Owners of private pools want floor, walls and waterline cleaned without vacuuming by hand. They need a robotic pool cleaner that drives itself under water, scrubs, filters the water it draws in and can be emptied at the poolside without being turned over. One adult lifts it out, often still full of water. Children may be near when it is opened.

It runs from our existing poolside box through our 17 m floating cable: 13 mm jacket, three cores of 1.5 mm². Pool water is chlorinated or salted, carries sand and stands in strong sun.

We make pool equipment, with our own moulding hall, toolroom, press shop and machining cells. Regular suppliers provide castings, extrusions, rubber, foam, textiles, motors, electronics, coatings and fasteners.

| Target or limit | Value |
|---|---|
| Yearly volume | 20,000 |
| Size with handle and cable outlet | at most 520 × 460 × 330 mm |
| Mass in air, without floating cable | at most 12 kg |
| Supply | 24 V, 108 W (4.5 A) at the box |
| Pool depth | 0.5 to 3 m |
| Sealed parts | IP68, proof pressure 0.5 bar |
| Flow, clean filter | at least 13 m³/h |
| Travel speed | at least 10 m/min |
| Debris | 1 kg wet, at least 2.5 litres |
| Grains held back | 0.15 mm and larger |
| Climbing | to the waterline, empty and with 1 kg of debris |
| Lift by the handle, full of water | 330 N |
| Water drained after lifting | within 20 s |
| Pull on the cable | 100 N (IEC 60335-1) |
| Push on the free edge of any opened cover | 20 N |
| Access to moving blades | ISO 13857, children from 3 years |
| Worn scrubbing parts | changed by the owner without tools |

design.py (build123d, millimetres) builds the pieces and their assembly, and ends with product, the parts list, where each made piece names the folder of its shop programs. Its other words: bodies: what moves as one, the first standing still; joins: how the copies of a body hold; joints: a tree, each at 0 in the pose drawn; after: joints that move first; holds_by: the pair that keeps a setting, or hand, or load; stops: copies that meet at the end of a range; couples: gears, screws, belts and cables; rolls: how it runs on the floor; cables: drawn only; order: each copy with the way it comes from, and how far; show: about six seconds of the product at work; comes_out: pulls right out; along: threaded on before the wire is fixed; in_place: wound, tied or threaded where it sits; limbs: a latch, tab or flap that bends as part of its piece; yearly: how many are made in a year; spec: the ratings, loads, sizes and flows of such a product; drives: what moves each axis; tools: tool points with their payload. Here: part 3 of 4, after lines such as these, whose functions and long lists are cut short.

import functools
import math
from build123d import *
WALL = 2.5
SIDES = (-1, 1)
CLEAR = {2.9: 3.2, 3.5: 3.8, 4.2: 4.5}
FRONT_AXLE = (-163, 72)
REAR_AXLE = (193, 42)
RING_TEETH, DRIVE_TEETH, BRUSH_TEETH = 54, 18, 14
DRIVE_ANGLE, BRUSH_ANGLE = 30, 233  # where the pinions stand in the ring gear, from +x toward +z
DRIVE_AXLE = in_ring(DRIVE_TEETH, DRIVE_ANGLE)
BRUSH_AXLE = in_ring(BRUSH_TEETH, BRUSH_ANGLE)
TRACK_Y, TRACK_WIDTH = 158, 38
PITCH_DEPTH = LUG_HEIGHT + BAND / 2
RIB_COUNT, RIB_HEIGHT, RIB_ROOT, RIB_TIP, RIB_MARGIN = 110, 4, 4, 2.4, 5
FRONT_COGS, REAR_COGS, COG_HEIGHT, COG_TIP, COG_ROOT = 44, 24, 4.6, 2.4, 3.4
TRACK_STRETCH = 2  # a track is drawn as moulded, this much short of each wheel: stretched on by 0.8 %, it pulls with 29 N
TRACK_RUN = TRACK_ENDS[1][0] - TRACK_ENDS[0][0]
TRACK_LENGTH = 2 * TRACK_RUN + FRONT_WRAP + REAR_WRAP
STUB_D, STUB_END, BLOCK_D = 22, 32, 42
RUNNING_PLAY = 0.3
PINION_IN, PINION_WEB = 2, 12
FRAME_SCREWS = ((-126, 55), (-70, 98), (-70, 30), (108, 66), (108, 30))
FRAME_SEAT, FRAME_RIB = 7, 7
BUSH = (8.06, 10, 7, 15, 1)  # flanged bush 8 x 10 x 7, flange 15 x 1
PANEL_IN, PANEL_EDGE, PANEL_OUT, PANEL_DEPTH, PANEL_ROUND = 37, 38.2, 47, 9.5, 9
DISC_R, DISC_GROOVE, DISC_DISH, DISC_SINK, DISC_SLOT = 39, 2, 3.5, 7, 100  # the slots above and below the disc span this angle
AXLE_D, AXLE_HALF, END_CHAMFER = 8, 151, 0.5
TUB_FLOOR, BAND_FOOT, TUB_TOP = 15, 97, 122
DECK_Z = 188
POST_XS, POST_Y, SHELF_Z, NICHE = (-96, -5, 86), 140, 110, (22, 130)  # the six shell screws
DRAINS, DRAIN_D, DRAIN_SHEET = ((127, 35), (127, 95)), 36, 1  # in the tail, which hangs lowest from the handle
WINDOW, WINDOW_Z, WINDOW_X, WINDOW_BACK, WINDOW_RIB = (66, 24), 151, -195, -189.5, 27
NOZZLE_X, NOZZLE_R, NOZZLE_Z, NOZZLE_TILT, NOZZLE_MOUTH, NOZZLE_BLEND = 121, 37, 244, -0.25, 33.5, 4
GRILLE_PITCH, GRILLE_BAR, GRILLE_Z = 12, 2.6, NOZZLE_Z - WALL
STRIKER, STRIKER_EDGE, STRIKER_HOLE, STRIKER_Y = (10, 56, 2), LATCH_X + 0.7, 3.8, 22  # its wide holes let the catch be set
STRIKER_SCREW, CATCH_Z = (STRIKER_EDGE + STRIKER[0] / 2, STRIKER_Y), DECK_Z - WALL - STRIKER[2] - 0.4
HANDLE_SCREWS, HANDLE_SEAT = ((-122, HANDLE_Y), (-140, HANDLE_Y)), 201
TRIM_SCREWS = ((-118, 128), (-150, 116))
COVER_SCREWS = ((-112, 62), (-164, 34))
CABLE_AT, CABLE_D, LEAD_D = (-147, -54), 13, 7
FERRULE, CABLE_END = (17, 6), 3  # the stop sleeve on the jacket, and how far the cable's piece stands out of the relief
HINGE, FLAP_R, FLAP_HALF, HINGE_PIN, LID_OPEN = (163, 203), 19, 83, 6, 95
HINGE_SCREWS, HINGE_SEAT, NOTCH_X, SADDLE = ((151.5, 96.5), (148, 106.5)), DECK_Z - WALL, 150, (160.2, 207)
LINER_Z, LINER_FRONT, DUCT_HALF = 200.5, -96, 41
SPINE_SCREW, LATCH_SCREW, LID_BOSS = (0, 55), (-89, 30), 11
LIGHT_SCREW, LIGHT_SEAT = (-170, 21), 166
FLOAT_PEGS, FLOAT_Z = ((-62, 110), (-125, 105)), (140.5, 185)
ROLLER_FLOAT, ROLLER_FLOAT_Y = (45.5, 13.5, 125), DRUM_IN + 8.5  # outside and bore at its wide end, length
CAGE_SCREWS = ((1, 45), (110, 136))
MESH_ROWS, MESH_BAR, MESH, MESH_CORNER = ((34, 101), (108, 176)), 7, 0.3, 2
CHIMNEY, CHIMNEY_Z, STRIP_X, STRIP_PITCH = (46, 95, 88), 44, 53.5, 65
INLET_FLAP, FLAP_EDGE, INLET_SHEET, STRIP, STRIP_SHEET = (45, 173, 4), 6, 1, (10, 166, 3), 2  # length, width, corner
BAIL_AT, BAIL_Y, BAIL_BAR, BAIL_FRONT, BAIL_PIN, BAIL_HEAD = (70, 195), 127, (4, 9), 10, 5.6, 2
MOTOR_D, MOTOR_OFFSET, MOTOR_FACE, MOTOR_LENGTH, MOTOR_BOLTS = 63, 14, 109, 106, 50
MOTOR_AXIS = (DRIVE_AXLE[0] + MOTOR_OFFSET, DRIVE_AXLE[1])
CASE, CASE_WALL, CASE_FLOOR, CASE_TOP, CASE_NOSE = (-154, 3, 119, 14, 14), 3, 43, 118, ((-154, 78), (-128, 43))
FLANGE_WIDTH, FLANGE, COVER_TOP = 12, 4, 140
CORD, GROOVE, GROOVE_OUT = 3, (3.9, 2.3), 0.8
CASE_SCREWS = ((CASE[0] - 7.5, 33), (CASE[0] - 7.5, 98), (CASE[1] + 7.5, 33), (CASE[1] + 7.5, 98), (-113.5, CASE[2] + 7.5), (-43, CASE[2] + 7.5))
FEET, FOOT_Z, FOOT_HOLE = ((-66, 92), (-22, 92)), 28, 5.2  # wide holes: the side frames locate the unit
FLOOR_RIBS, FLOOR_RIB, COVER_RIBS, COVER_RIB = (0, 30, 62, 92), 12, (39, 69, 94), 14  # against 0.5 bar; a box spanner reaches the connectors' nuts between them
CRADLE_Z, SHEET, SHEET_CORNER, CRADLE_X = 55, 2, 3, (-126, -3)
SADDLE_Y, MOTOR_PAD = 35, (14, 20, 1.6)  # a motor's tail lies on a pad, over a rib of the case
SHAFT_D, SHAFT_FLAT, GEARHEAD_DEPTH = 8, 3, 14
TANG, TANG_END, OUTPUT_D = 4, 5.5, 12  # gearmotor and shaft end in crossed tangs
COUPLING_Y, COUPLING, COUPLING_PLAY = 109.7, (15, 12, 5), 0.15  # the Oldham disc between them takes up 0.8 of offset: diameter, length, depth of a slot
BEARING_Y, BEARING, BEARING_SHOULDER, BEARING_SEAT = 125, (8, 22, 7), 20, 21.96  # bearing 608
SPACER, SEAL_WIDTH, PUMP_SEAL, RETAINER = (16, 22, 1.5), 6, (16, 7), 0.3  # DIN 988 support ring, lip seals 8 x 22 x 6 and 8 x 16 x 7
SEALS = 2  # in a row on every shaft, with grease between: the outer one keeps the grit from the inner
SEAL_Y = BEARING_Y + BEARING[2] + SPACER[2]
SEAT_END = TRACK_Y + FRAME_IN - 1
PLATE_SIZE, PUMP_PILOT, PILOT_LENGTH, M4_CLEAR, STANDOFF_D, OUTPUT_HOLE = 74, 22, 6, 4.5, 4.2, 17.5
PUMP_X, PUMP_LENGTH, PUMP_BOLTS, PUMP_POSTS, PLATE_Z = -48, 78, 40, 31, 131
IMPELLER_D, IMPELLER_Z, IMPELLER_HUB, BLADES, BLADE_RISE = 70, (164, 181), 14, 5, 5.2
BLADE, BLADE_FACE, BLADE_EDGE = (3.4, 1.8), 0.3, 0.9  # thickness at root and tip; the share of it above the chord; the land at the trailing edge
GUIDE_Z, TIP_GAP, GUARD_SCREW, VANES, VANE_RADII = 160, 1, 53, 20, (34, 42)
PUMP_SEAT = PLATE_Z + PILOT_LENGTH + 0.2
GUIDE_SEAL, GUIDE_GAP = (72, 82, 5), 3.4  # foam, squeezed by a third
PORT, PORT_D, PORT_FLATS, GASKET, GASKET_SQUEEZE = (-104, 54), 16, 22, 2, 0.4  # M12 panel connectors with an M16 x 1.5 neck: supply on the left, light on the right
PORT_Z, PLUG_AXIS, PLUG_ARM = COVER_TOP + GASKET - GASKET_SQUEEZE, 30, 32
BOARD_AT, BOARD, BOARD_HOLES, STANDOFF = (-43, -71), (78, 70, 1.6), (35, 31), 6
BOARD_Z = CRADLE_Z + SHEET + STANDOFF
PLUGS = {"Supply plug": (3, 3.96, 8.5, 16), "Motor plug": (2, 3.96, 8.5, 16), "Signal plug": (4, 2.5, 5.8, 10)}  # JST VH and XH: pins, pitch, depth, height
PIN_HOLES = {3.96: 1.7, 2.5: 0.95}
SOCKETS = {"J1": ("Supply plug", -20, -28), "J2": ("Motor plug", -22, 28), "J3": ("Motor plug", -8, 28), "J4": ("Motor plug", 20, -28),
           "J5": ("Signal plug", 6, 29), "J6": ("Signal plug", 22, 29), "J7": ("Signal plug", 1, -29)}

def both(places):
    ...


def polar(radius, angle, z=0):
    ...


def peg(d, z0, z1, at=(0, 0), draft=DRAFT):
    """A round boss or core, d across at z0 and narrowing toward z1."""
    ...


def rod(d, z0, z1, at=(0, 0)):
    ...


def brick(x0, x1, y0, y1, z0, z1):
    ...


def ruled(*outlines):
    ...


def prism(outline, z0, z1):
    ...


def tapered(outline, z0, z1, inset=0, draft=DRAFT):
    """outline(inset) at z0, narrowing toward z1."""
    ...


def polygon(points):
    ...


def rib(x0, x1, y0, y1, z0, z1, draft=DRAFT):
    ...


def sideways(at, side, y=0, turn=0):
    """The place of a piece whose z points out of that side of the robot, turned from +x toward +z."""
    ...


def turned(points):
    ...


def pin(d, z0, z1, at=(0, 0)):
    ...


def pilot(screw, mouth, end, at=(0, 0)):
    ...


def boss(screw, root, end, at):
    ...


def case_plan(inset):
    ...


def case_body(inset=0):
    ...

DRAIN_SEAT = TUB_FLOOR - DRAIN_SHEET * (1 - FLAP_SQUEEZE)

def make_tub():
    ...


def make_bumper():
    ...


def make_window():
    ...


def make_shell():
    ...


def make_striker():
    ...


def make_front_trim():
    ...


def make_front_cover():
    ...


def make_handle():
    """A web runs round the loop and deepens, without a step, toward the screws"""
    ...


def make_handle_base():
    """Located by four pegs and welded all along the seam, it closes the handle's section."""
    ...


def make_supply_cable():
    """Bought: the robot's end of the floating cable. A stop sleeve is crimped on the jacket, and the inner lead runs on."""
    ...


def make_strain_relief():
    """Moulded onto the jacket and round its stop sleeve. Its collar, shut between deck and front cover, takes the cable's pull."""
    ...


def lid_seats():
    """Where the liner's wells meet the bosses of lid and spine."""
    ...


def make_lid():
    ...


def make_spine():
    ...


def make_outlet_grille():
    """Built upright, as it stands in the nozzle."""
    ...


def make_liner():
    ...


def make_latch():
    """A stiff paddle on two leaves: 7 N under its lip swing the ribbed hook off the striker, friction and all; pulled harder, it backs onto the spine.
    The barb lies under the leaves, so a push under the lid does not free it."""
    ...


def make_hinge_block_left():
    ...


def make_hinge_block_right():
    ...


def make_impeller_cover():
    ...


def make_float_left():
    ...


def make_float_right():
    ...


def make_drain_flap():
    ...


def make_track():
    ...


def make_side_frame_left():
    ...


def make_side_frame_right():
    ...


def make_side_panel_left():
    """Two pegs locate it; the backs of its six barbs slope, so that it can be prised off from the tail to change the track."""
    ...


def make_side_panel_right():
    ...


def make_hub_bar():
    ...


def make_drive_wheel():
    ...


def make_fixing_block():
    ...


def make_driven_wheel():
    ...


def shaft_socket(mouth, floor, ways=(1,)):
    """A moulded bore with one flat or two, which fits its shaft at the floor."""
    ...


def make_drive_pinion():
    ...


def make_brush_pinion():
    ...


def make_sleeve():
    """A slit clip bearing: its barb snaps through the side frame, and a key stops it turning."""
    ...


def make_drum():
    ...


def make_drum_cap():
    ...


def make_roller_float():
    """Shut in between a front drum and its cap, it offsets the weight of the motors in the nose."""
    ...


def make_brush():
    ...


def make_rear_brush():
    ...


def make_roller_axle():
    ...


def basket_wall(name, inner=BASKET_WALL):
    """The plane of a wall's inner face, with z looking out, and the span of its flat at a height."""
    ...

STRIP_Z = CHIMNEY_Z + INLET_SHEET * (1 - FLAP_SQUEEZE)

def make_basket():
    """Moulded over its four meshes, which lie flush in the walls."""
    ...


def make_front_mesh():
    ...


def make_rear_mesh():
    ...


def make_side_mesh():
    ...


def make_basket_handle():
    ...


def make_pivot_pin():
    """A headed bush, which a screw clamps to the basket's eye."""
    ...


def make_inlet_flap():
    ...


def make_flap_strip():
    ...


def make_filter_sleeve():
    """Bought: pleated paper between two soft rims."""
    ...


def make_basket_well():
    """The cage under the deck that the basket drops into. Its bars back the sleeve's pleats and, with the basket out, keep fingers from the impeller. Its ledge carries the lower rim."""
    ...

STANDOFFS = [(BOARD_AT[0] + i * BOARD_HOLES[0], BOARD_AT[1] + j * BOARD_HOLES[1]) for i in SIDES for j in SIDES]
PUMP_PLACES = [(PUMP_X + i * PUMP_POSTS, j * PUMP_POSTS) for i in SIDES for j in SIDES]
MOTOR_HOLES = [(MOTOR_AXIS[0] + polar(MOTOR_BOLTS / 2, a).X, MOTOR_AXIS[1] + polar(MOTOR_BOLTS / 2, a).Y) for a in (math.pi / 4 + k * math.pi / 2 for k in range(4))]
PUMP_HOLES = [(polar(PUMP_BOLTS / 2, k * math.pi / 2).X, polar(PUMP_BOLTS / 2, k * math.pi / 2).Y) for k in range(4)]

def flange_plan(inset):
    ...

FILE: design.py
def make_motor_case():
    end, seat, screws = SEAT_END, BEARING_SEAT / 2, both(CASE_SCREWS)
    ends = [sideways(DRIVE_AXLE, side) for side in SIDES]
    with BuildPart() as case:
        add(case_body())
        add(tapered(flange_plan, CASE_TOP, CASE_TOP - FLANGE))
        add([boss(3.5, CASE_TOP - 1, CASE_TOP - 12, at) for at in screws] + [boss(4.2, CASE_FLOOR, FOOT_Z, at) for at in both(FEET)])
        add([peg(BEARING[1] + 6.5, CASE[2] - 2, end).moved(place) for place in ends])
        add([rib(CASE_NOSE[1][0], CASE[1] - 1.5, y - 1.2, y + 1.2, CASE_FLOOR + 1, CASE_FLOOR - FLOOR_RIB) for y in {side * y for y in FLOOR_RIBS for side in SIDES}])
        add(case_body(CASE_WALL), mode=Mode.SUBTRACT)
        add([boss(3.5, CASE_FLOOR + 1, CRADLE_Z, at) for at in both(FEET)])
        add([rib(MOTOR_AXIS[0] - 6, MOTOR_AXIS[0] + 24, y - 1.1, y + 1.1, CASE_FLOOR + 1, CRADLE_Z) for y in (-100, -SADDLE_Y, SADDLE_Y, 100)])  # they carry the cradle under the gearmotors
        add([turned([(0, CASE[2] - 6), (BEARING_SHOULDER / 2 - 0.15, CASE[2] - 6), (BEARING_SHOULDER / 2, BEARING_Y), (seat, BEARING_Y), (seat, end - 0.5), (seat + 0.5, end), (0, end)]).moved(place) for place in ends], mode=Mode.SUBTRACT)
        add(prism(case_plan(-GROOVE_OUT - GROOVE[0] / 2), CASE_TOP - GROOVE[1], CASE_TOP) - prism(case_plan(GROOVE[0] / 2 - GROOVE_OUT), CASE_TOP - GROOVE[1], CASE_TOP), mode=Mode.SUBTRACT)
        add([pilot(3.5, CASE_TOP, CASE_TOP - 10, at) for at in screws], mode=Mode.SUBTRACT)
        add([hole for at in both(FEET) for hole in (pilot(3.5, CRADLE_Z, CRADLE_Z - 8.5, at), pilot(4.2, FOOT_Z, CASE_FLOOR, at))], mode=Mode.SUBTRACT)
    return case.part


def cover_body(inset=0):
    return tapered(case_plan, CASE_TOP, COVER_TOP - inset, inset, 1)


def make_case_cover():
    """One core pin forms the seat of the pump's seals and the register for its motor's pilot, so that the shaft runs true in them. Six crush ribs take up the play."""
    under, seat, lip = COVER_TOP - CASE_WALL, PUMP_SEAL[0] / 2 - 0.02, PUMP_SEAT + SEALS * PUMP_SEAL[1]
    register, mouth = PUMP_PILOT / 2 + 0.2, PLATE_Z + SHEET + 0.3
    with BuildPart() as cover:
        add([cover_body(), tapered(flange_plan, CASE_TOP, CASE_TOP + FLANGE)])
        add(cover_body(CASE_WALL), mode=Mode.SUBTRACT)
        add([boss(3.5, COVER_TOP, GUIDE_Z, at) for at in PUMP_PLACES] + [boss(3.5, under, PLATE_Z + SHEET, at) for at in PUMP_PLACES])
        add([peg(PUMP_SEAL[0] + 6, COVER_TOP, lip + WALL, (PUMP_X, 0)), peg(PUMP_PILOT + 5.5, under, mouth, (PUMP_X, 0))])
        add([rib(*VANE_RADII, -1.1, 1.1, COVER_TOP, GUIDE_Z - 0.3).moved(Pos(PUMP_X, 0) * Rot(0, 0, 45 + 360 * k / VANES)) for k in range(VANES)])
        add([rib(CASE[0] + 2, CASE[1] - 2, side * y - 1.4, side * y + 1.4, under, under - COVER_RIB) for y in COVER_RIBS for side in SIDES])
        add([rib(x - 1.2, x + 1.2, -COVER_RIBS[0], COVER_RIBS[0], under, under - COVER_RIB + 2) for x in (-120, -89)])
        add(turned([(0, mouth), (register + 0.6, mouth), (register, mouth + 0.6), (register, PUMP_SEAT), (seat + 0.5, PUMP_SEAT), (seat, PUMP_SEAT + 0.9), (seat, lip), (5, lip), (5, lip + WALL), (0, lip + WALL)])
            .moved(Pos(PUMP_X, 0)), mode=Mode.SUBTRACT)  # lip seals 8 x 16 x 7, shut in by the motor's pilot
        add([peg(1.4, PUMP_SEAT, mouth + 0.6, (register + 0.4, 0), 2).moved(Pos(PUMP_X, 0) * Rot(0, 0, 60 * k + 30)) for k in range(6)])
        add([hole for at in PUMP_PLACES for hole in (pilot(3.5, GUIDE_Z, GUIDE_Z - 15, at), pilot(3.5, PLATE_Z + SHEET, PLATE_Z + SHEET + 9, at))], mode=Mode.SUBTRACT)
        add([rod(PORT_D + 0.3, under, COVER_TOP, at) for at in both([PORT])] + [rod(CLEAR[3.5], CASE_TOP, CASE_TOP + FLANGE, at) for at in both(CASE_SCREWS)], mode=Mode.SUBTRACT)
    return cover.part


def make_cover_seal():
    """Bought: an endless cord, as it lies in its groove."""
    path = case_plan(-GROOVE_OUT)
    with BuildPart() as cord:
        add(Solid.sweep(Face(Wire.make_circle(CORD / 2, Plane(path @ 0, z_dir=path % 0))), path))
    return cord.part


def cradle_end():
    """The upright that a gearmotor is screwed to, as (x, z)."""
    return [(CRADLE_X[0], CRADLE_Z + 2 * SHEET), (MOTOR_AXIS[0] + 26, CRADLE_Z + 2 * SHEET), (MOTOR_AXIS[0] + 26, MOTOR_AXIS[1] + 24), (MOTOR_AXIS[0] - 26, MOTOR_AXIS[1] + 24),
            (MOTOR_AXIS[0] - 26, MOTOR_AXIS[1] - 19), (CRADLE_X[0], CRADLE_Z + 4 * SHEET)]


CRADLE_HOLES = [(MOTOR_D + 4, (PUMP_X, 0)), *((CLEAR[3.5], at) for at in both(FEET)), *((STANDOFF_D, at) for at in STANDOFFS)]
UPRIGHT_HOLES = [(OUTPUT_HOLE, DRIVE_AXLE), *((M4_CLEAR, at) for at in MOTOR_HOLES)]
PLATE_HOLES = [*((M4_CLEAR, (x - PUMP_X, y)) for x, y in PUMP_PLACES), (PUMP_PILOT + 0.2, (0, 0)), *((M4_CLEAR, at) for at in PUMP_HOLES)]


def make_motor_cradle():
    """Carries both gear motors, and spreads the board's heat."""
    flat, upright = MOTOR_FACE - SHEET, cradle_end()
    with BuildPart() as cradle:
        with BuildSketch(Plane.XY.offset(CRADLE_Z)) as floor:
            with Locations((sum(CRADLE_X) / 2, 0)):
                Rectangle(CRADLE_X[1] - CRADLE_X[0], 2 * flat)
            fillet(floor.vertices().group_by(Axis.X)[-1], SHEET_CORNER)
            for d, at in CRADLE_HOLES:
                with Locations(at):
                    Circle(d / 2, mode=Mode.SUBTRACT)
        extrude(amount=SHEET)
        for side in SIDES:
            corner = Face(polygon([(x, side * flat, z) for x, z in ((CRADLE_X[0], CRADLE_Z), (upright[1][0], CRADLE_Z), (upright[1][0], CRADLE_Z + SHEET), (CRADLE_X[0], CRADLE_Z + SHEET))]))
            add(Solid.revolve(corner, 90, Axis((0, side * flat, CRADLE_Z + 2 * SHEET), (side, 0, 0))))
            with BuildSketch(Plane.XZ.offset(-side * (MOTOR_FACE + SHEET / 2))) as end:
                Polygon(*upright, align=None)
                fillet(end.vertices().sort_by(Axis.Y)[2:], SHEET_CORNER)
                for d, at in UPRIGHT_HOLES:
                    with Locations(at):
                        Circle(d / 2, mode=Mode.SUBTRACT)
            extrude(amount=SHEET / 2, both=True)
    return cradle.part


def make_pump_plate():
    with BuildPart() as plate:
        with BuildSketch():
            RectangleRounded(PLATE_SIZE, PLATE_SIZE, 2 * SHEET_CORNER)
            for d, at in PLATE_HOLES:
                with Locations(at):
                    Circle(d / 2, mode=Mode.SUBTRACT)
        extrude(amount=SHEET)
    return plate.part


SHAFT_IN, SHAFT_OUT = COUPLING_Y + COUPLING[1] - COUPLING[2] + 0.2, TRACK_Y + PINION_WEB
SHAFT_FLATS = ((TANG / 2, SHAFT_IN, SHAFT_IN + TANG_END), (SHAFT_FLAT, TRACK_Y, SHAFT_OUT))  # from the axis, start, end
COLLAR, CLIP_GROOVE = (10, 1.2), (7, 0.95)  # DIN 6799 7
SHAFT_THREAD, TAP_DRILL, SHAFT_CENTRE = (4, 10, 14), 3.3, 4.8  # M4, depth of thread and of hole


def make_output_shaft():
    r, c, collar, groove = SHAFT_D / 2, END_CHAMFER, BEARING_Y + BEARING[2], BEARING_Y - CLIP_GROOVE[1]
    tap, drill, threaded, drilled = SHAFT_THREAD[0] / 2, TAP_DRILL / 2, SHAFT_OUT - SHAFT_THREAD[1], SHAFT_OUT - SHAFT_THREAD[2]
    with BuildPart() as shaft:
        with BuildSketch(Plane.XZ):
            Polygon((0, SHAFT_IN), (r - c, SHAFT_IN), (r, SHAFT_IN + c), (r, groove), (CLIP_GROOVE[0] / 2, groove), (CLIP_GROOVE[0] / 2, BEARING_Y), (r, BEARING_Y), (r, collar), (COLLAR[0] / 2, collar),
                    (COLLAR[0] / 2, collar + COLLAR[1]), (r, collar + COLLAR[1]), (r, SHAFT_OUT - c), (r - c, SHAFT_OUT), (SHAFT_CENTRE / 2, SHAFT_OUT), (tap, SHAFT_OUT + tap - SHAFT_CENTRE / 2),
                    (tap, threaded), (drill, threaded), (drill, drilled), (0, drilled - 0.6), align=None)
        revolve(axis=Axis.Z)
        add([brick(way * flat, way * SHAFT_D, -r, r, *span) for flat, *span in SHAFT_FLATS for way in SIDES], mode=Mode.SUBTRACT)
    return shaft.part


def make_coupling_disc():
    """An Oldham disc: it slides on the gearmotor's tang one way, and on the shaft's the other. Its lugs are cored."""
    (d, length, depth), half = COUPLING, (TANG + COUPLING_PLAY) / 2
    slot = prism(polygon([(-half - 0.6, 0), (half + 0.6, 0), (half + 0.04, 0.6), (half, depth), (-half, depth), (-half - 0.04, 0.6)]), -d, d).moved(Plane.YZ.location)
    cuts = [slot, *(pin(2, 0, depth + 1, (0, way * (d / 4 + half / 2))) for way in SIDES)]
    with BuildPart() as disc:
        add([peg(d, length / 2, z) for z in (0, length)])
        add(cuts + [cut.moved(Plane((0, 0, length), x_dir=(0, 1, 0), z_dir=(0, 0, -1)).location) for cut in cuts], mode=Mode.SUBTRACT)
    return disc.part


def on_blade(radius, share, up):
    """A point at that radius, a share of the chord behind the leading edge, and up above the chord."""
    chord, middle, way = radius * math.tan(math.radians(0.42 * 360 / BLADES)), sum(IMPELLER_Z) / 2 - IMPELLER_Z[0], 1 - 2 * share
    return Vector(radius, way * chord, middle - way * BLADE_RISE / 2 + up)


def blade_section(radius, thick):
    """A cambered foil with a round nose and a thin tail."""
    def flank(bulge, edge):
        return Edge.make_bezier(*(on_blade(radius, *at) for at in ((0, 0), (0, bulge), (0.45, bulge), (1, edge))))
    face, back = flank(thick * BLADE_FACE / 0.75, BLADE_EDGE / 2), flank(thick * (BLADE_FACE - 1) / 0.75, -BLADE_EDGE / 2)
    return Wire([face, Edge.make_line(face @ 1, back @ 1), back])


def under_chord(radius, _):
    return polygon([on_blade(radius, share, up) for share, up in ((1, -20), (0, -20), (0, 0), (1, 0))])


def blades(section, reach=IMPELLER_D / 2):
    blade = ruled(*map(section, (IMPELLER_HUB / 2 - 2, IMPELLER_D / 2 + 1), BLADE)) & rod(2 * reach, -60, 60)
    return [blade.rotate(Axis.Z, 360 * k / BLADES) for k in range(BLADES)]


def make_impeller():
    height = IMPELLER_Z[1] - IMPELLER_Z[0]
    with BuildPart() as impeller:
        add(pin(IMPELLER_HUB, 0, height))
        add(blades(under_chord), mode=Mode.SUBTRACT)
        add([pin(IMPELLER_HUB, height, 0) & shadow for shadow in blades(under_chord)])  # under each blade the hub leans the other way
        add(blades(blade_section))
        add([shaft_socket(0, height - WALL), rod(4.5, 0, height)], mode=Mode.SUBTRACT)
    return impeller.part


def make_flow_guide():
    bore, height = IMPELLER_D / 2 + TIP_GAP, DECK_Z - GUIDE_GAP - GUIDE_Z
    with BuildPart() as guide:
        with BuildSketch():
            Circle(bore + 6)
            with GridLocations(2 * PUMP_POSTS, 2 * PUMP_POSTS, 2, 2):
                Circle(6)
                Circle(CLEAR[3.5] / 2, mode=Mode.SUBTRACT)
        extrude(amount=WALL)
        add(peg(2 * (bore + WALL) + 0.5, WALL, height))
        add(turned([(0, 0), (bore + 2.2, 0), (bore + 0.8, 0.8), (bore + 0.2, 2.5), (bore - 0.1, height), (0, height)]), mode=Mode.SUBTRACT)
    return guide.part


def make_guide_seal():
    """Keeps the pumped water from running back round the flow guide, and takes up the tolerances between motor unit and deck."""
    with BuildPart() as seal:
        with BuildSketch():
            Circle(GUIDE_SEAL[1] / 2)
            Circle(GUIDE_SEAL[0] / 2, mode=Mode.SUBTRACT)
        extrude(amount=GUIDE_SEAL[2])
    return seal.part


def make_control_board():
    with BuildPart() as board:
        with BuildSketch():
            RectangleRounded(BOARD[0], BOARD[1], 2)
            with GridLocations(2 * BOARD_HOLES[0], 2 * BOARD_HOLES[1], 2, 2):
                Circle(1.6, mode=Mode.SUBTRACT)
            for piece, x, y in SOCKETS.values():
                pins, pitch, *_ = PLUGS[piece]
                with Locations((x, y)), GridLocations(pitch, 0, pins, 1):
                    Circle(PIN_HOLES[pitch] / 2, mode=Mode.SUBTRACT)
        extrude(amount=BOARD[2])
    return board.part


# ---------------------------------------------------------------- bought parts

def make_gearmotor():
    """Spur gearhead, brushed motor and Hall encoder, behind the face at z = 0; the output is offset toward -x."""
    r = MOTOR_D / 2
    with BuildPart() as motor:
        with BuildSketch(Plane.XZ):
            Polygon((0, 0), (r, 0), (r, -30), (r - 1, -30), (r - 1, -32), (r, -32), (r, 10 - MOTOR_LENGTH), (16, 10 - MOTOR_LENGTH), (16, -MOTOR_LENGTH), (0, -MOTOR_LENGTH), align=None)
        revolve(axis=Axis.Z)
        add([rod(4, -8, 0, (x - MOTOR_AXIS[0], z - MOTOR_AXIS[1])) for x, z in MOTOR_HOLES] + [rod(OUTPUT_D + 0.1, -GEARHEAD_DEPTH, 0, (-MOTOR_OFFSET, 0)), rod(24.2, -GEARHEAD_DEPTH - 5, -GEARHEAD_DEPTH, (-MOTOR_OFFSET, 0))], mode=Mode.SUBTRACT)
    return motor.part


def make_gearmotor_output():
    with BuildPart() as output:
        add([rod(OUTPUT_D, -GEARHEAD_DEPTH - 1, TANG_END), rod(24, -GEARHEAD_DEPTH - 4.9, -GEARHEAD_DEPTH - 0.1)])
        add([brick(-OUTPUT_D, OUTPUT_D, way * TANG / 2, way * OUTPUT_D, 0.4, TANG_END) for way in SIDES], mode=Mode.SUBTRACT)
    return output.part


def make_pump_motor():
    r = MOTOR_D / 2
    with BuildPart() as motor:
        with BuildSketch(Plane.XZ):
            Polygon((0, PILOT_LENGTH), (PUMP_PILOT / 2 - 0.4, PILOT_LENGTH), (PUMP_PILOT / 2, PILOT_LENGTH - 0.4), (PUMP_PILOT / 2, 0), (r, 0), (r, 3 - PUMP_LENGTH), (r - 3, -PUMP_LENGTH), (0, -PUMP_LENGTH), align=None)
        revolve(axis=Axis.Z)
        add([rod(4, -8, 0, at) for at in PUMP_HOLES] + [rod(SHAFT_D + 0.1, 10 - PUMP_LENGTH, PILOT_LENGTH), rod(36.4, 16 - PUMP_LENGTH, -14)], mode=Mode.SUBTRACT)
    return motor.part


PUMP_SHAFT = IMPELLER_Z[1] - WALL - PLATE_Z


def make_pump_rotor():
    with BuildPart() as rotor:
        add([rod(SHAFT_D, 10.1 - PUMP_LENGTH, PUMP_SHAFT), rod(36, 16.1 - PUMP_LENGTH, -14.1)])
        add([brick(SHAFT_FLAT, SHAFT_D, -SHAFT_D, SHAFT_D, IMPELLER_Z[0] - PLATE_Z - 1, PUMP_SHAFT), rod(4, PUMP_SHAFT - 10, PUMP_SHAFT)], mode=Mode.SUBTRACT)
    return rotor.part


def ring(inner, outer, height):
    with BuildPart() as part:
        with BuildSketch():
            Circle(outer / 2)
            Circle(inner / 2, mode=Mode.SUBTRACT)
        extrude(amount=height)
    return part.part


def lip_seal(outer, width):
    r = SHAFT_D / 2
    with BuildPart() as seal:
        with BuildSketch(Plane.XZ):
            Polygon((r + 0.4, 0), (outer / 2, 0), (outer / 2, width), (outer / 2 - 1.2, width), (outer / 2 - 1.2, 1.5), (r + 1.4, 1.5), (r + 1.4, width - 1.5), (r, width - 1.5), (r, width - 3), align=None)
        revolve(axis=Axis.Z)
    return seal.part


def retainer(bore):
    """A push-in ring whose teeth bite the bore."""
    with BuildPart() as part:
        with BuildSketch():
            Circle(bore / 2)
            Circle(bore / 2 - 2.8, mode=Mode.SUBTRACT)
            with PolarLocations(bore / 2, 6):
                Circle(1.3, mode=Mode.SUBTRACT)
        extrude(amount=RETAINER)
    return part.part


def make_shaft_bush():
    bore, outer, length, flange, thick = BUSH
    with BuildPart() as bush:
        with BuildSketch(Plane.XZ):
            Polygon((bore / 2, thick - length), (outer / 2, thick - length), (outer / 2, 0), (flange / 2, 0), (flange / 2, thick), (bore / 2, thick), align=None)
        revolve(axis=Axis.Z)
    return bush.part


def pan_screw(d, length, tapping=True):
    head, height = (round(1.9 * d, 1), 0.83 * d) if tapping else {3: (5.6, 2.4), 4: (8, 3.1)}[d]
    tip = [(0.1 * d, -length), (d / 2, 0.8 * d - length)] if tapping else [(0.39 * d, -length), (d / 2, 0.12 * d - length)]
    with BuildPart() as screw:
        with BuildSketch(Plane.XZ):
            Polygon((0, -length), *tip, (d / 2, 0), (head / 2, 0), (head / 2, 0.55 * height), (0.32 * head, height), (0, height), align=None)
        revolve(axis=Axis.Z)
        with BuildSketch(Plane.XY.offset(height)):
            Rectangle(0.9 * d, 0.2 * d)
            Rectangle(0.2 * d, 0.9 * d)
        extrude(amount=-0.6 * height, mode=Mode.SUBTRACT)
    return screw.part


def make_e_clip():
    with BuildPart() as clip:
        with BuildSketch():
            Circle(7)
            Circle(CLIP_GROOVE[0] / 2, mode=Mode.SUBTRACT)
            Rectangle(10, 5.8, align=(Align.MIN, Align.CENTER), mode=Mode.SUBTRACT)
        extrude(amount=0.9)
    return clip.part


def make_panel_connector():
    """M12 x 1 in front of the hexagon, M16 x 1.5 behind it; its contacts are potted."""
    with BuildPart() as part:
        add([rod(PORT_D, -8, 0), rod(12, 0, 14)])
        with BuildSketch():
            RegularPolygon(PORT_FLATS / 2, 6, major_radius=False)
        extrude(amount=4)
    return part.part


def make_angled_plug():
    """An M12 plug that is moulded onto its lead, which leaves along +x."""
    with BuildPart() as part:
        add([rod(15, 5, 18), rod(14, 18, PLUG_AXIS + 7), peg(13, 0, PLUG_ARM, draft=2).moved(Plane((0, 0, PLUG_AXIS), z_dir=(1, 0, 0)).location)])
        add(rod(12, 5, 14), mode=Mode.SUBTRACT)
    return part.part


def make_connector_nut():
    with BuildPart() as nut:
        with BuildSketch():
            RegularPolygon(9.5, 6, major_radius=False)
            Circle(PORT_D / 2, mode=Mode.SUBTRACT)
        extrude(amount=3)
    return nut.part


def plug(pins, pitch, depth, height):
    """A keyed header with its plug pushed home."""
    with BuildPart() as part:
        Box(pins * pitch + 1, depth, height, align=(Align.CENTER, Align.CENTER, Align.MIN))
        with Locations((0, depth / 2, height / 2)):
            Box(pitch, 2, height / 2)
    return part.part


def make_thermal_pad():
    with BuildPart() as pad:
        with Locations((-8, 8)):
            Box(40, 24, STANDOFF + 1, align=(Align.CENTER, Align.CENTER, Align.MIN))
    return pad.part


def make_motor_pad():
    with BuildPart() as pad:
        Box(*MOTOR_PAD, align=(Align.CENTER, Align.CENTER, Align.MIN))
    return pad.part


def make_signal_light():
    """Bought: a potted module with white and red lamps and an infrared range sensor, hung by two ears."""
    with BuildPart() as light:
        add([brick(-16, 4, -16, 16, -23, 0), brick(-4, 4, -LIGHT_SCREW[1] - 4, LIGHT_SCREW[1] + 4, -WALL, 0)])
        add([rod(6, 16, 17).moved(Plane((0, y, WINDOW_Z - LIGHT_SEAT), z_dir=(-1, 0, 0)).location) for y in (-10, 0, 10)])
        add([rod(CLEAR[2.9], -WALL, 0, (0, side * LIGHT_SCREW[1])) for side in SIDES], mode=Mode.SUBTRACT)
    return light.part


# ---------------------------------------------------------------- where things stand

WHEEL_TURN = -90 + 2 * 360 / FRONT_COGS

RIB_PITCH = TRACK_LENGTH / RIB_COUNT
REAR_TURN = math.degrees((round(TRACK_RUN / RIB_PITCH) * RIB_PITCH - TRACK_RUN - TRACK_STRETCH) / (REAR_AXLE[1] - PITCH_DEPTH))
DRIVE_TURN = DRIVE_ANGLE + (WHEEL_TURN - DRIVE_ANGLE) * RING_TEETH / DRIVE_TEETH
BRUSH_TURN = math.remainder(BRUSH_ANGLE + (WHEEL_TURN - BRUSH_ANGLE) * RING_TEETH / BRUSH_TEETH, 360 / BRUSH_TEETH)
ROLLERS = [(axle, side, turn + 90 * (1 - side)) for axle, turn in ((BRUSH_AXLE, BRUSH_TURN), (REAR_AXLE, REAR_TURN)) for side in SIDES]
WASHER = 0.8


def upward(at, z):
    """A screw that is driven from below."""
    return Pos(*at, z) * Rot(180, 0, 0)


def panel_place(side):
    return Plane((0, side * TRACK_Y, 0), x_dir=(1, 0, 0), z_dir=(0, side, 0)).location


def socket_top(name):
    piece, x, y = SOCKETS[name]
    return Vector(BOARD_AT[0] + x, BOARD_AT[1] + y, BOARD_Z + BOARD[2] + PLUGS[piece][3])


def sockets(piece):
    return [Pos(socket_top(name) - Vector(0, 0, PLUGS[piece][3])) for name, socket in SOCKETS.items() if socket[0] == piece]


if __name__ == "__main__":
    track, drive_wheel, driven_wheel, fixing_block, sleeve, hub_bar = make_track(), make_drive_wheel(), make_driven_wheel(), make_fixing_block(), make_sleeve(), make_hub_bar()
    drive_pinion, brush_pinion, drum, drum_cap, brush, roller_axle = make_drive_pinion(), make_brush_pinion(), make_drum(), make_drum_cap(), make_brush(), make_roller_axle()
    gearmotor, gearmotor_output, output_shaft, e_clip, standoff = make_gearmotor(), make_gearmotor_output(), make_output_shaft(), make_e_clip(), ring(3, STANDOFF_D, SHEET + STANDOFF)
    inner_ring, outer_ring, shaft_seal, washer = ring(8, 12.5, 7), ring(13, 22, 7), lip_seal(BEARING[1], SEAL_WIDTH), ring(4.3, 9, WASHER)
    drain_flap, drain_washer, pivot_pin = make_drain_flap(), ring(3.7, 11, WASHER), make_pivot_pin()
    coupling_disc, pump_seal, motor_pad, roller_float = make_coupling_disc(), lip_seal(*PUMP_SEAL), make_motor_pad(), make_roller_float()
    rear_brush, shaft_bush, spacer, shaft_retainer = make_rear_brush(), make_shaft_bush(), ring(*SPACER), retainer(BEARING[1])
    connector, angled_plug, connector_nut, gasket = make_panel_connector(), make_angled_plug(), make_connector_nut(), ring(PORT_D, PORT_FLATS, GASKET)
    m3, m4 = pan_screw(3, 6, False), pan_screw(4, 8, False)
    small_short, small, medium_short, medium, large = pan_screw(2.9, 9.5), pan_screw(2.9, 13), pan_screw(3.5, 9.5), pan_screw(3.5, 13), pan_screw(4.2, 16)
    supply_plug, motor_plug, signal_plug = (plug(*sizes) for sizes in PLUGS.values())
    assembly = Compound(children=[
        Pos() * make_tub(),  # Tub-1
        Pos() * make_bumper(),  # Bumper-1
        Pos() * make_shell(),  # Shell-1
        Pos() * make_front_trim(),  # Front trim-1
        Pos() * make_front_cover(),  # Front cover-1
        Pos() * make_handle(),  # Handle-1
        Pos() * make_handle_base(),  # Handle base-1
        Pos(*CABLE_AT, DECK_Z) * Rot(0, 0, 45) * make_strain_relief(),  # Strain relief-1
        Pos(*CABLE_AT, DECK_Z) * make_supply_cable(),  # Supply cable-1
        Plane((WINDOW_BACK, 0, WINDOW_Z), x_dir=(0, 1, 0), z_dir=(-1, 0, 0)).location * make_window(),  # Window-1
        Pos(LIGHT_SCREW[0], 0, LIGHT_SEAT) * make_signal_light(),  # Signal light-1
        Pos(PUMP_X, 0, DECK_Z) * make_impeller_cover(),  # Impeller cover-1
        Pos(0, 0, FLOAT_Z[0]) * make_float_left(),  # Left float-1
        Pos(0, 0, FLOAT_Z[0]) * make_float_right(),  # Right float-1
        Pos() * make_lid(),  # Lid-1
        Pos() * make_spine(),  # Spine-1
        Pos() * make_liner(),  # Liner-1
        Pos() * make_latch(),  # Latch-1
        Pos(STRIKER_SCREW[0], 0, DECK_Z - WALL - STRIKER[2]) * make_striker(),  # Striker-1
        Pos(NOZZLE_X, 0, GRILLE_Z) * make_outlet_grille(),  # Outlet grille-1
        Pos(HINGE[0], -FLAP_HALF, HINGE[1]) * make_hinge_block_left(),  # Left hinge block-1
        Pos(HINGE[0], FLAP_HALF, HINGE[1]) * make_hinge_block_right(),  # Right hinge block-1
        Pos() * make_basket_well(),  # Basket well-1
        Pos() * make_basket(),  # Basket-1
        basket_wall("front")[0].location * make_front_mesh(),  # Front mesh-1
        basket_wall("rear")[0].location * make_rear_mesh(),  # Rear mesh-1
        basket_wall("left")[0].location * make_side_mesh(),  # Side mesh-1
        basket_wall("right")[0].location * Pos(0, 0, MESH) * Rot(0, 180, 0) * make_side_mesh(),  # Side mesh-2
        Pos() * make_filter_sleeve(),  # Filter sleeve-1
        Pos(BAIL_AT[0], 0, BAIL_AT[1]) * make_basket_handle(),  # Basket handle-1
        *[sideways(BAIL_AT, side, BAIL_Y + BAIL_BAR[0] + RUNNING_PLAY) * pivot_pin for side in SIDES],  # Pivot pin
        Pos(STRIP_X, 0, CHIMNEY_Z) * make_inlet_flap(),  # Inlet flap-1
        Pos(STRIP_X, 0, STRIP_Z) * make_flap_strip(),  # Flap strip-1
        *[Pos(*at, TUB_FLOOR - DRAIN_SHEET) * drain_flap for at in both(DRAINS)],  # Drain flap
        *[upward(at, DRAIN_SEAT) * drain_washer for at in both(DRAINS)],  # Drain washer
        panel_place(-1) * make_side_frame_left(),  # Left side frame-1
        panel_place(1) * make_side_frame_right(),  # Right side frame-1
        panel_place(-1) * make_side_panel_left(),  # Left side panel-1
        panel_place(1) * make_side_panel_right(),  # Right side panel-1
        *[sideways(FRONT_AXLE, side, TRACK_Y + PANEL_OUT - DISC_DISH - WALL) * hub_bar for side in SIDES],  # Hub bar
        *[Pos(0, y, 0) * Plane.XZ.location * track for y in (-TRACK_Y, TRACK_Y + TRACK_WIDTH)],  # Track
        *[sideways(FRONT_AXLE, side, TRACK_Y, WHEEL_TURN) * drive_wheel for side in SIDES],  # Drive wheel
        *[sideways(FRONT_AXLE, side, TRACK_Y + STUB_END) * fixing_block for side in SIDES],  # Fixing block
        *[sideways(REAR_AXLE, side, TRACK_Y, REAR_TURN) * driven_wheel for side in SIDES],  # Driven wheel
        *[sideways(DRIVE_AXLE, side, TRACK_Y, DRIVE_TURN) * drive_pinion for side in SIDES],  # Drive pinion
        *[sideways(BRUSH_AXLE, side, TRACK_Y, BRUSH_TURN) * brush_pinion for side in SIDES],  # Brush pinion
        *[sideways(axle, side, TRACK_Y) * sleeve for axle, side, _ in ROLLERS],  # Sleeve
        *[sideways(axle, side, 0, turn) * drum for axle, side, turn in ROLLERS],  # Drum
        *[sideways(axle, side, 0, turn) * drum_cap for axle, side, turn in ROLLERS],  # Drum cap
        *[sideways(BRUSH_AXLE, side, ROLLER_FLOAT_Y) * roller_float for side in SIDES],  # Roller float
        *[sideways(axle, side, 0, turn) * brush for axle, side, turn in ROLLERS[:2]],  # Brush
        *[sideways(axle, side, 0, turn) * rear_brush for axle, side, turn in ROLLERS[2:]],  # Rear brush
        *[sideways(axle, 1) * roller_axle for axle in (BRUSH_AXLE, REAR_AXLE)],  # Roller axle
        Pos() * make_motor_case(),  # Motor case-1
        Pos() * make_case_cover(),  # Case cover-1
        Pos(0, 0, CASE_TOP - GROOVE[1] / 2) * make_cover_seal(),  # Cover seal-1
        Pos() * make_motor_cradle(),  # Motor cradle-1
        *[sideways(MOTOR_AXIS, side, MOTOR_FACE) * gearmotor for side in SIDES],  # Gearmotor
        *[sideways(DRIVE_AXLE, side, MOTOR_FACE, DRIVE_TURN) * gearmotor_output for side in SIDES],  # Gearmotor output
        *[Pos(MOTOR_AXIS[0], side * SADDLE_Y, CRADLE_Z + SHEET) * motor_pad for side in SIDES],  # Motor pad
        *[sideways(DRIVE_AXLE, side, COUPLING_Y, DRIVE_TURN) * coupling_disc for side in SIDES],  # Coupling disc
        *[sideways(DRIVE_AXLE, side, 0, DRIVE_TURN) * output_shaft for side in SIDES],  # Output shaft
        *[sideways(DRIVE_AXLE, side, BEARING_Y) * inner_ring for side in SIDES],  # Bearing inner ring
        *[sideways(DRIVE_AXLE, side, BEARING_Y) * outer_ring for side in SIDES],  # Bearing outer ring
        *[sideways(DRIVE_AXLE, side, BEARING_Y - 0.92) * e_clip for side in SIDES],  # Shaft clip
        *[sideways(DRIVE_AXLE, side, SEAL_Y - SPACER[2]) * spacer for side in SIDES],  # Bearing spacer
        *[sideways(DRIVE_AXLE, side, SEAL_Y + k * SEAL_WIDTH) * shaft_seal for k in range(SEALS) for side in SIDES],  # Shaft seal
        *[sideways(DRIVE_AXLE, side, SEAL_Y + SEALS * SEAL_WIDTH) * shaft_retainer for side in SIDES],  # Shaft seal retainer
        *[sideways(DRIVE_AXLE, side, TRACK_Y) * shaft_bush for side in SIDES],  # Shaft bush
        Pos(PUMP_X, 0, PLATE_Z) * make_pump_plate(),  # Pump plate-1
        Pos(PUMP_X, 0, PLATE_Z) * make_pump_motor(),  # Pump motor-1
        Pos(PUMP_X, 0, PLATE_Z) * make_pump_rotor(),  # Pump rotor-1
        *[Pos(PUMP_X, 0, PUMP_SEAT + k * PUMP_SEAL[1]) * pump_seal for k in range(SEALS)],  # Pump seal
        Pos(PUMP_X, 0, IMPELLER_Z[0]) * make_impeller(),  # Impeller-1
        Pos(PUMP_X, 0, GUIDE_Z) * make_flow_guide(),  # Flow guide-1
        Pos(PUMP_X, 0, DECK_Z - GUIDE_GAP) * make_guide_seal(),  # Guide seal-1
        *[Pos(*at, COVER_TOP - GASKET_SQUEEZE / 2) * gasket for at in both([PORT])],  # Connector gasket
        Pos(PORT[0], -PORT[1], PORT_Z) * connector,  # Supply connector-1
        Pos(*PORT, PORT_Z) * connector,  # Light connector-1
        *[upward(at, COVER_TOP - CASE_WALL) * connector_nut for at in both([PORT])],  # Connector nut
        Pos(PORT[0], -PORT[1], PORT_Z) * Rot(0, 0, 90) * angled_plug,  # Cable plug-1
        Pos(*PORT, PORT_Z) * Rot(0, 0, 180) * angled_plug,  # Light plug-1
        Pos(*BOARD_AT, BOARD_Z) * make_control_board(),  # Control board-1
        Pos(*BOARD_AT, CRADLE_Z + SHEET) * make_thermal_pad(),  # Thermal pad-1
        *[Pos(*at, CRADLE_Z) * standoff for at in STANDOFFS],  # Standoff
        *[place * supply_plug for place in sockets("Supply plug")],  # Supply plug
        *[place * motor_plug for place in sockets("Motor plug")],  # Motor plug
        *[place * signal_plug for place in sockets("Signal plug")],  # Signal plug
        *[Pos(*at, BOARD_Z + BOARD[2]) * m3 for at in STANDOFFS],  # Board screw
        *[sideways(at, side, MOTOR_FACE + SHEET) * m4 for side in SIDES for at in MOTOR_HOLES],  # Motor screw
        *[Pos(PUMP_X + x, y, PLATE_Z + SHEET) * m4 for x, y in PUMP_HOLES],  # Motor screw
        *[sideways(DRIVE_AXLE, side, SHAFT_OUT + WALL) * washer for side in SIDES],  # Washer
        Pos(PUMP_X, 0, IMPELLER_Z[1]) * washer,  # Washer-3
        *[sideways(DRIVE_AXLE, side, SHAFT_OUT + WALL + WASHER) * pan_screw(4, 10, False) for side in SIDES],  # Shaft screw
        Pos(PUMP_X, 0, IMPELLER_Z[1] + WASHER) * pan_screw(4, 10, False),  # Shaft screw-3
        *[Pos(*at, CRADLE_Z + SHEET) * medium_short for at in both(FEET)],  # Cradle screw
        *[upward(at, PLATE_Z) * medium_short for at in PUMP_PLACES],  # Plate screw
        *[Pos(*at, CASE_TOP + FLANGE) * medium for at in both(CASE_SCREWS)],  # Case screw
        *[Pos(*at, GUIDE_Z + WALL) * medium for at in PUMP_PLACES],  # Guide screw
        *[upward(at, FOOT_Z - WALL) * large for at in both(FEET)],  # Foot screw
        *[upward(at, DRAIN_SEAT - WASHER) * medium_short for at in both(DRAINS)],  # Drain screw
        *[sideways(at, side, TRACK_Y + FRAME_SEAT + WALL) * large for side in SIDES for at in FRAME_SCREWS],  # Frame screw
        *[sideways(FRONT_AXLE, side, TRACK_Y + STUB_END + WALL) * large for side in SIDES],  # Block screw
        *[sideways(axle, side, TRACK_Y + PINION_WEB + WALL) * large for axle, side, _ in ROLLERS],  # Roller screw
        *[upward(at, SHELF_Z) * large for at in both((x, POST_Y) for x in POST_XS)],  # Shell screw
        *[upward(at, HANDLE_SEAT - WALL) * large for at in both(HANDLE_SCREWS)],  # Handle screw
        *[upward(at, DECK_Z - 2 * WALL) * small_short for at in both(CAGE_SCREWS)],  # Well screw
        *[upward(at, DECK_Z - WALL) * small_short for at in both(TRIM_SCREWS + COVER_SCREWS)],  # Trim screw
        *[upward(at, LIGHT_SEAT - WALL) * small_short for at in both([LIGHT_SCREW])],  # Light screw
        *[upward(at, HINGE_SEAT - WALL) * medium for at in both(HINGE_SCREWS)],  # Hinge screw
        *[upward(at, DECK_Z - WALL - STRIKER[2]) * small_short for at in both([STRIKER_SCREW])],  # Striker screw
        *[sideways(BAIL_AT, side, BAIL_Y + BAIL_BAR[0] + RUNNING_PLAY + BAIL_HEAD) * small for side in SIDES],  # Pivot screw
        *[Pos(*at, DECK_Z + WALL) * medium_short for at in both([(PUMP_X, GUARD_SCREW)])],  # Guard screw
        *[upward(at, seat - WALL) * medium_short for at, seat in sum(lid_seats(), [])],  # Liner screw
        *[upward(at, LINER_Z) * medium for at in both([LATCH_SCREW])],  # Latch screw
        *[Pos(STRIP_X, k * STRIP_PITCH, STRIP_Z + STRIP_SHEET) * small_short for k in (-1, 0, 1)],  # Strip screw
    ])


# ---------------------------------------------------------------- the product

SILVER, GREY, DARK, BLUE, NAVY = "#c9ccd3 plastic", "#a4a7ad plastic", "#4a4d53 plastic", "#1f4cad plastic", "#2b3760 plastic"
WHITE, BLACK, STAINLESS = "white plastic", "black plastic", "stainless steel"
GEARMOTOR = "DC gear motor 63 mm, brushed 24 V 20 W, geared 40:1, 87 rpm, 1.2 N m, output shaft with two flats, Hall encoder"
PUMP_MOTOR = "pump motor 63 mm, brushless with built-in driver, 24 V 67 W, governed to 2800 rpm, 0.19 N m, ball bearings, stainless shaft"
POWER_CODE, SIGNAL_CODE = "T-coded, 4 poles, 12 A", "A-coded, 4 poles, 4 A"
MADE = {
    "Tub": ("ASA", DARK), "Bumper": ("ASA", GREY), "Shell": ("ASA", GREY), "Front trim": ("ASA", BLUE), "Front cover": ("ASA", SILVER), "Handle": ("ASA", SILVER), "Handle base": ("ASA", GREY),
    "Strain relief": ("TPU", BLACK), "Window": ("PC", "#4d443c plastic"), "Impeller cover": ("ASA", DARK), "Left float": ("foam", "white foam"), "Right float": ("foam", "white foam"),
    "Lid": ("ASA", BLUE), "Spine": ("ASA", SILVER), "Liner": ("ASA", GREY), "Latch": ("acetal (POM)", SILVER), "Outlet grille": ("ASA", SILVER),
    "Left hinge block": ("PBT-GF30", BLACK), "Right hinge block": ("PBT-GF30", BLACK), "Striker": ("ASA", GREY), "Guide seal": ("foam", "black foam"),
    "Basket well": ("PP", DARK), "Basket": ("PP", GREY), "Front mesh": ("PP", WHITE), "Rear mesh": ("PP", WHITE), "Side mesh": ("PP", WHITE), "Basket handle": ("PP-GF30", DARK), "Pivot pin": ("acetal (POM)", BLACK),
    "Inlet flap": ("silicone", "#d9dde0 rubber"), "Flap strip": ("PP", GREY), "Drain flap": ("silicone", "black rubber"),
    "Left side frame": ("ASA", "#62656b plastic"), "Right side frame": ("ASA", "#62656b plastic"), "Left side panel": ("ASA", NAVY), "Right side panel": ("ASA", NAVY), "Hub bar": ("ASA", WHITE),
    "Track": ("TPU", "#b4b6bc plastic"), "Drive wheel": ("acetal (POM)", DARK), "Fixing block": ("acetal (POM)", GREY), "Driven wheel": ("acetal (POM)", DARK),
    "Drive pinion": ("acetal (POM)", WHITE), "Brush pinion": ("acetal (POM)", WHITE), "Sleeve": ("acetal (POM)", "#2f6a70 plastic"), "Drum": ("PVC", GREY), "Drum cap": ("PVC", GREY),
    "Roller float": ("foam", "white foam"), "Brush": ("TPE", "#74777d plastic"), "Rear brush": ("TPE", "#74777d plastic"), "Roller axle": ("stainless steel 316", STAINLESS),
    "Motor case": ("PP-GF30", BLACK), "Case cover": ("PP-GF30", BLACK), "Motor cradle": ("aluminium 5052-H32", "aluminium"), "Pump plate": ("aluminium 5052-H32", "aluminium"),
    "Coupling disc": ("PA6-GF30", BLACK), "Output shaft": ("stainless steel 316", STAINLESS), "Impeller": ("PA6-GF30", BLACK), "Flow guide": ("ASA", DARK), "Control board": ("FR4", "green"),
}
SCREWS = {"TAPPING 2.9x9.5": ("Well", "Trim", "Light", "Striker", "Strip"), "TAPPING 2.9x13": ("Pivot",), "TAPPING 3.5x9.5": ("Cradle", "Plate", "Drain", "Guard", "Liner"),
          "TAPPING 3.5x13": ("Case", "Guide", "Latch", "Hinge"), "TAPPING 4.2x16": ("Foot", "Frame", "Block", "Roller", "Shell", "Handle"), "ISO7045 M3x6": ("Board",), "ISO7045 M4x8": ("Motor",), "ISO7045 M4x10": ("Shaft",)}


def thread(d, pitch, at, z0, z1, male=False):
    return {"male": male, "d": d, "pitch": pitch, "from": [*at, z0], "to": [*at, z1]}


def copies(name, *span):
    """copies("Pin", 3) are Pin-1 to Pin-3; copies("Pin", 4, 6) are Pin-4 to Pin-6."""
    return [f"{name}-{k}" for k in range(span[0] if len(span) > 1 else 1, span[-1] + 1)]


def put(names, way=None, travel=30):
    return {"put": [names] if isinstance(names, str) else names, **({"from": list(way), "travel": travel} if way else {})}


def group(name, *steps):
    return {"group": name, "steps": list(steps)}


def wire(d, finish, *points):
    return {"d": d, "finish": finish, "through": [["frame", list(at), list(way)] for at, way in points]}


UP, DOWN, FORE, AFT = (0, 0, 1), (0, 0, -1), (-1, 0, 0), (1, 0, 0)
HANDS = (("left", 1, -1), ("right", 2, 1))  # name, number of its copies, side
BRUSHES = copies("Brush", 2) + copies("Rear brush", 2)


def roller_steps(k):
    side = ROLLERS[k - 1][1]
    return group(f"roller half {k}", put(f"Drum-{k}"), *[put(f"Roller float-{k}", (0, -side, 0), 140)] * (k < 3), put(f"Drum cap-{k}", (0, -side, 0), 15))


def side_steps(name, k, side):
    out, hand = (0, side, 0), name.capitalize()
    return [put(f"Drive pinion-{k}", out), put(f"Washer-{k}", out), put(f"Shaft screw-{k}", out), put(f"Brush pinion-{k}", out), put(f"Driven wheel-{k}", out, 40),
            put([f"Roller screw-{k}", f"Roller screw-{k + 2}"], out), put(f"Drive wheel-{k}", out, 40), put(f"Fixing block-{k}", out), put(f"Block screw-{k}", out),
            {"put": [f"Track-{k}"], "from": list(out), "travel": 45, "in_place": "wound"},  # an endless track, stretched over the wheels' flanges
            group(f"{name} panel", put(f"{hand} side panel-1"), put(f"Hub bar-{k}", (0, -side, 0), 10)), put(f"@{name} panel", out, 40)]


def motor_leads(socket, side, lane):
    """Two cores from a gearmotor's brush end, and its encoder lead, over to the board."""
    leads, slant = [], Vector(1, 0, 1).normalized()
    for name, d, finish, step, y in ((socket[0], 1.8, "red rubber", -1, 22), (socket[0], 1.8, "black rubber", 1, 18), (socket[1], 2.5, "grey rubber", 0, 8)):
        end, start = socket_top(name) + Vector(2 * step, 0, 0), Vector(MOTOR_AXIS[0], side * y, MOTOR_AXIS[1]) + slant * (MOTOR_D / 2 if step else 16)
        if side < 0:
            between = [((-94, -9, 114), (1, -0.3, 0.5))] * (step == 0) + [((-78 - step, end.Y + 4 + 2 * step, 118 - lane), (1, -0.4, 0))]
        else:
            between = [((-88 + 2 * step, -6, 119), (0, -1, 0)), ((-74, end.Y + 2 * step, 116 + lane), AFT)]
        leads.append(wire(d, finish, (start, slant), *between, (end + Vector(0, 0, 16), DOWN), (end, DOWN)))
    return leads


def supply_core(k, finish):
    """The leads from the cover lie in slack loops over the board: they are plugged in while the cover is held 120 above the case."""
    x, y, turn, end = PORT[0], 2.6 * k - PORT[1], 22 + 2.6 * k, socket_top("J1") + Vector(3.96 * k, 0, 0)
    return wire(2.4, finish, ((x, y, PORT_Z - 8), DOWN), ((x + 16, y, 118.5), AFT), ((-34, y, 118.5), AFT), ((turn - 34, y - turn, 118), (0, -1, 0)), ((-34, y - 2 * turn, 117), FORE),
                ((end.X + 12, y - 2 * turn, 116 - 3 * k), FORE), (end + Vector(0, 0, 20 - 3 * k), DOWN), (end, DOWN))


def light_core(k, finish):
    (x, y), step, end = PORT, 1.1 * (k - 1.5), socket_top("J7") + Vector(2.5 * (k - 1.5), 0, 0)
    return wire(1, finish, ((x, y + step, PORT_Z - 8), DOWN), ((x + 16, y + step, 119), AFT), ((-55, y + step, 116), AFT), ((step - 47, y - 8, 112), (0, -1, 0)), ((-55, y - 16 - step, 108), FORE),
                ((-73, y - 16 - step, 108), FORE), ((step - 83, 28, 108), (0, -1, 0)), ((step - 83, -46, 108), (0, -1, 0)), ((step - 76, -72, 100), (0.6, -1, -0.4)),
                (end + Vector(-8, 8, 18), (1, -1, -0.3)), (end + Vector(0, 0, 8), DOWN), (end, DOWN))


def supply_lead():
    """The cable's cores in their inner jacket, with a loop that lets the top be lifted to reach the plug."""
    (x, y), r, top, z = CABLE_AT, (PORT[0] - CABLE_AT[0]) / 2, DECK_Z - WALL - CABLE_END, PORT_Z + PLUG_AXIS
    return wire(LEAD_D, "black rubber", ((x, y, top), DOWN), ((x, y + r, top - r), (0, 1, 0)), ((x, 10, z - 6), (0, 1, 0)),
                ((x + r, 10 + r, z - 2), AFT), ((PORT[0], 10, z), (0, -1, 0)), ((PORT[0], PLUG_ARM - PORT[1], z), (0, -1, 0)))


def light_lead():
    x, z = PORT[0] - PLUG_ARM, WINDOW_Z - 2
    return wire(3.5, "black rubber", ((LIGHT_SCREW[0] + 4, -8, z), AFT), ((-125, -8, z), AFT), ((-110, 7, z), (0, 1, 0)), ((-125, 22, z), FORE), ((-148, 22, z + 1), FORE),
                ((-163, 38, z + 11), (0, 1, 0.7)), ((x - 12, PORT[1], PORT_Z + PLUG_AXIS), AFT), ((x, PORT[1], PORT_Z + PLUG_AXIS), AFT))


def pump_lead(k, finish):
    way, end = polar(1, math.radians(-62 + 4 * k)), socket_top("J4") + Vector(2 * k, 0, 0)
    coil = [(Vector(-39, -68, 108 + 1.2 * k - 3.2 * i) + polar(17, -i * math.pi / 2), polar(1, -(i + 1) * math.pi / 2)) for i in range(5)]
    return wire(2, finish, (Vector(PUMP_X, 0, 108 + 1.2 * k) + way * MOTOR_D / 2, way), *coil, (end + Vector(0, 10, 14.6 + 1.2 * k), (0, -1, 0)), (end + Vector(0, 0, 4), DOWN), (end, DOWN))


product = {
    "name": "Robotic pool cleaner",
    "yearly": 20000,
    "pieces": {
        **{name: {"folder": name.lower().replace(" ", "_"), "material": material, "finish": finish} for name, (material, finish) in MADE.items()},
        **{f"{name} screw": {"bought": size, "material": "stainless steel 316", "finish": STAINLESS} for size, names in SCREWS.items() for name in names},
        "Gearmotor": {"bought": GEARMOTOR, "finish": "zinc steel", "grams": 1130, "threads": [thread(4, 0.7, (x - MOTOR_AXIS[0], z - MOTOR_AXIS[1]), 0, -8) for x, z in MOTOR_HOLES]},
        "Gearmotor output": {"bought": GEARMOTOR, "finish": "steel", "grams": 20},
        "Pump motor": {"bought": PUMP_MOTOR, "finish": "black paint", "grams": 720, "threads": [thread(4, 0.7, at, 0, -8) for at in PUMP_HOLES]},
        "Pump rotor": {"bought": PUMP_MOTOR, "finish": STAINLESS, "grams": 330, "threads": [thread(4, 0.7, (0, 0), PUMP_SHAFT, PUMP_SHAFT - 10)]},
        "Bearing inner ring": {"bought": "BEARING 608"},
        "Bearing outer ring": {"bought": "BEARING 608"},
        "Shaft clip": {"bought": "DIN6799 7"},
        "Bearing spacer": {"bought": "support ring DIN 988 S 16 x 22 x 1.5", "finish": "steel", "grams": 2},
        "Shaft seal retainer": {"bought": "push-in retaining ring for a 22 bore", "material": "stainless spring steel 301", "finish": STAINLESS, "grams": 0.4},
        "Shaft bush": {"bought": "plastic flanged bush 8 x 10 x 7, flange 15 x 1, for use under water", "material": "PPS-GF40", "finish": "#8a8d92 plastic", "grams": 0.5},
        "Shaft seal": {"bought": "double-lip shaft seal 8 x 22 x 6, stainless spring, greased", "material": "rubber FKM", "finish": "black rubber", "grams": 5},
        "Pump seal": {"bought": "double-lip pressure shaft seal 8 x 16 x 7, rated 5 bar at 3000 rpm, stainless spring, greased", "material": "rubber FKM", "finish": "black rubber", "grams": 3},
        "Cover seal": {"bought": "O-ring 242 x 3, silicone", "material": "silicone", "finish": "red rubber", "grams": 6},
        **{name: {"bought": f"M12 panel connector with leads, {kind}, IP68, M16 x 1.5 neck", "material": "stainless steel 316", "finish": STAINLESS, "grams": 24,
                  "threads": [thread(PORT_D, 1.5, (0, 0), 0, -8, True), thread(12, 1, (0, 0), 4, 14, True)]} for name, kind in (("Supply connector", POWER_CODE), ("Light connector", SIGNAL_CODE))},
        **{name: {"bought": f"M12 right-angle plug, moulded onto its lead, {kind}, IP68", "material": "PA6", "finish": BLACK, "grams": 22, "threads": [thread(12, 1, (0, 0), 5, 14)]}
           for name, kind in (("Cable plug", POWER_CODE), ("Light plug", SIGNAL_CODE))},
        "Supply cable": {"bought": "floating cable 3 x 1.5 mm2, foamed polyurethane jacket 13, with a crimped stop sleeve", "material": "TPU", "finish": "#1c5cc0 rubber", "grams": 14},
        "Motor pad": {"bought": "self-adhesive rubber pad 14 x 20 x 1.6", "material": "rubber EPDM", "finish": "black rubber", "grams": 0.5},
        "Connector gasket": {"bought": "flat gasket M16, 16 x 22 x 2", "material": "rubber EPDM", "finish": "black rubber", "grams": 0.5},
        "Connector nut": {"bought": "locknut M16 x 1.5", "material": "brass C360", "finish": "nickel", "grams": 3, "threads": [thread(PORT_D, 1.5, (0, 0), 0, 3)]},
        "Signal light": {"bought": "potted signal light, white and red LED, with infrared obstacle sensor, 5 V 0.5 W, IP68", "material": "PC", "finish": BLACK, "grams": 24},
        "Filter sleeve": {"bought": "pleated paper filter sleeve with soft rims", "material": "card", "finish": "white paper", "grams": 110},
        "Thermal pad": {"bought": "self-adhesive thermal gap pad 40 x 24 x 7, 3 W/mK", "material": "silicone", "finish": "#7fa6c9 rubber", "grams": 15},
        "Standoff": {"bought": "STANDOFF M3x8"},
        "Supply plug": {"bought": "JST VH 3-way header with plug, 10 A", "material": "PA6", "finish": WHITE, "grams": 2},
        "Motor plug": {"bought": "JST VH 2-way header with plug, 10 A", "material": "PA6", "finish": WHITE, "grams": 1.5},
        "Signal plug": {"bought": "JST XH 4-way header with plug", "material": "PA6", "finish": WHITE, "grams": 1},
        "Washer": {"bought": "ISO7089 M4", "material": "stainless steel 316", "finish": STAINLESS},
        "Drain washer": {"bought": "wide washer ISO 7093 3.7 x 11 x 0.8", "material": "stainless steel 316", "finish": STAINLESS, "grams": 0.5},
    },
    "bodies": {
        "frame": ["Tub-1"],
        **{f"{name} wheel": [f"Drive wheel-{k}"] for name, k, _ in HANDS},
        **{f"{name} shaft": [f"{piece}-{k}" for piece in ("Output shaft", "Coupling disc", "Gearmotor output", "Bearing inner ring", "Shaft clip", "Drive pinion", "Washer", "Shaft screw")] for name, k, _ in HANDS},
        # A roller's axle floats in both its halves; it is counted with the left one
        **{f"{name} front brush": [f"{piece}-{k}" for piece in ("Drum", "Drum cap", "Roller float", "Brush", "Brush pinion", "Roller screw")] + ["Roller axle-1"] * (k == 1) for name, k, _ in HANDS},
        **{f"{name} rear brush": [f"{piece}-{k + 2}" for piece in ("Drum", "Drum cap", "Roller screw")] + [f"Rear brush-{k}", f"Driven wheel-{k}"] + ["Roller axle-2"] * (k == 1) for name, k, _ in HANDS},
        "impeller": ["Impeller-1", "Pump rotor-1", "Washer-3", "Shaft screw-3"],
        "lid": ["Liner-1", "Lid-1", "Spine-1", "Latch-1", "Outlet grille-1", *copies("Liner screw", 8), *copies("Latch screw", 2)],
        "basket": ["Basket-1", "Front mesh-1", "Rear mesh-1", *copies("Side mesh", 2), "Filter sleeve-1", *copies("Pivot pin", 2), *copies("Pivot screw", 2), "Inlet flap-1", "Flap strip-1", *copies("Strip screw", 3)],
        "basket handle": ["Basket handle-1"],
    },
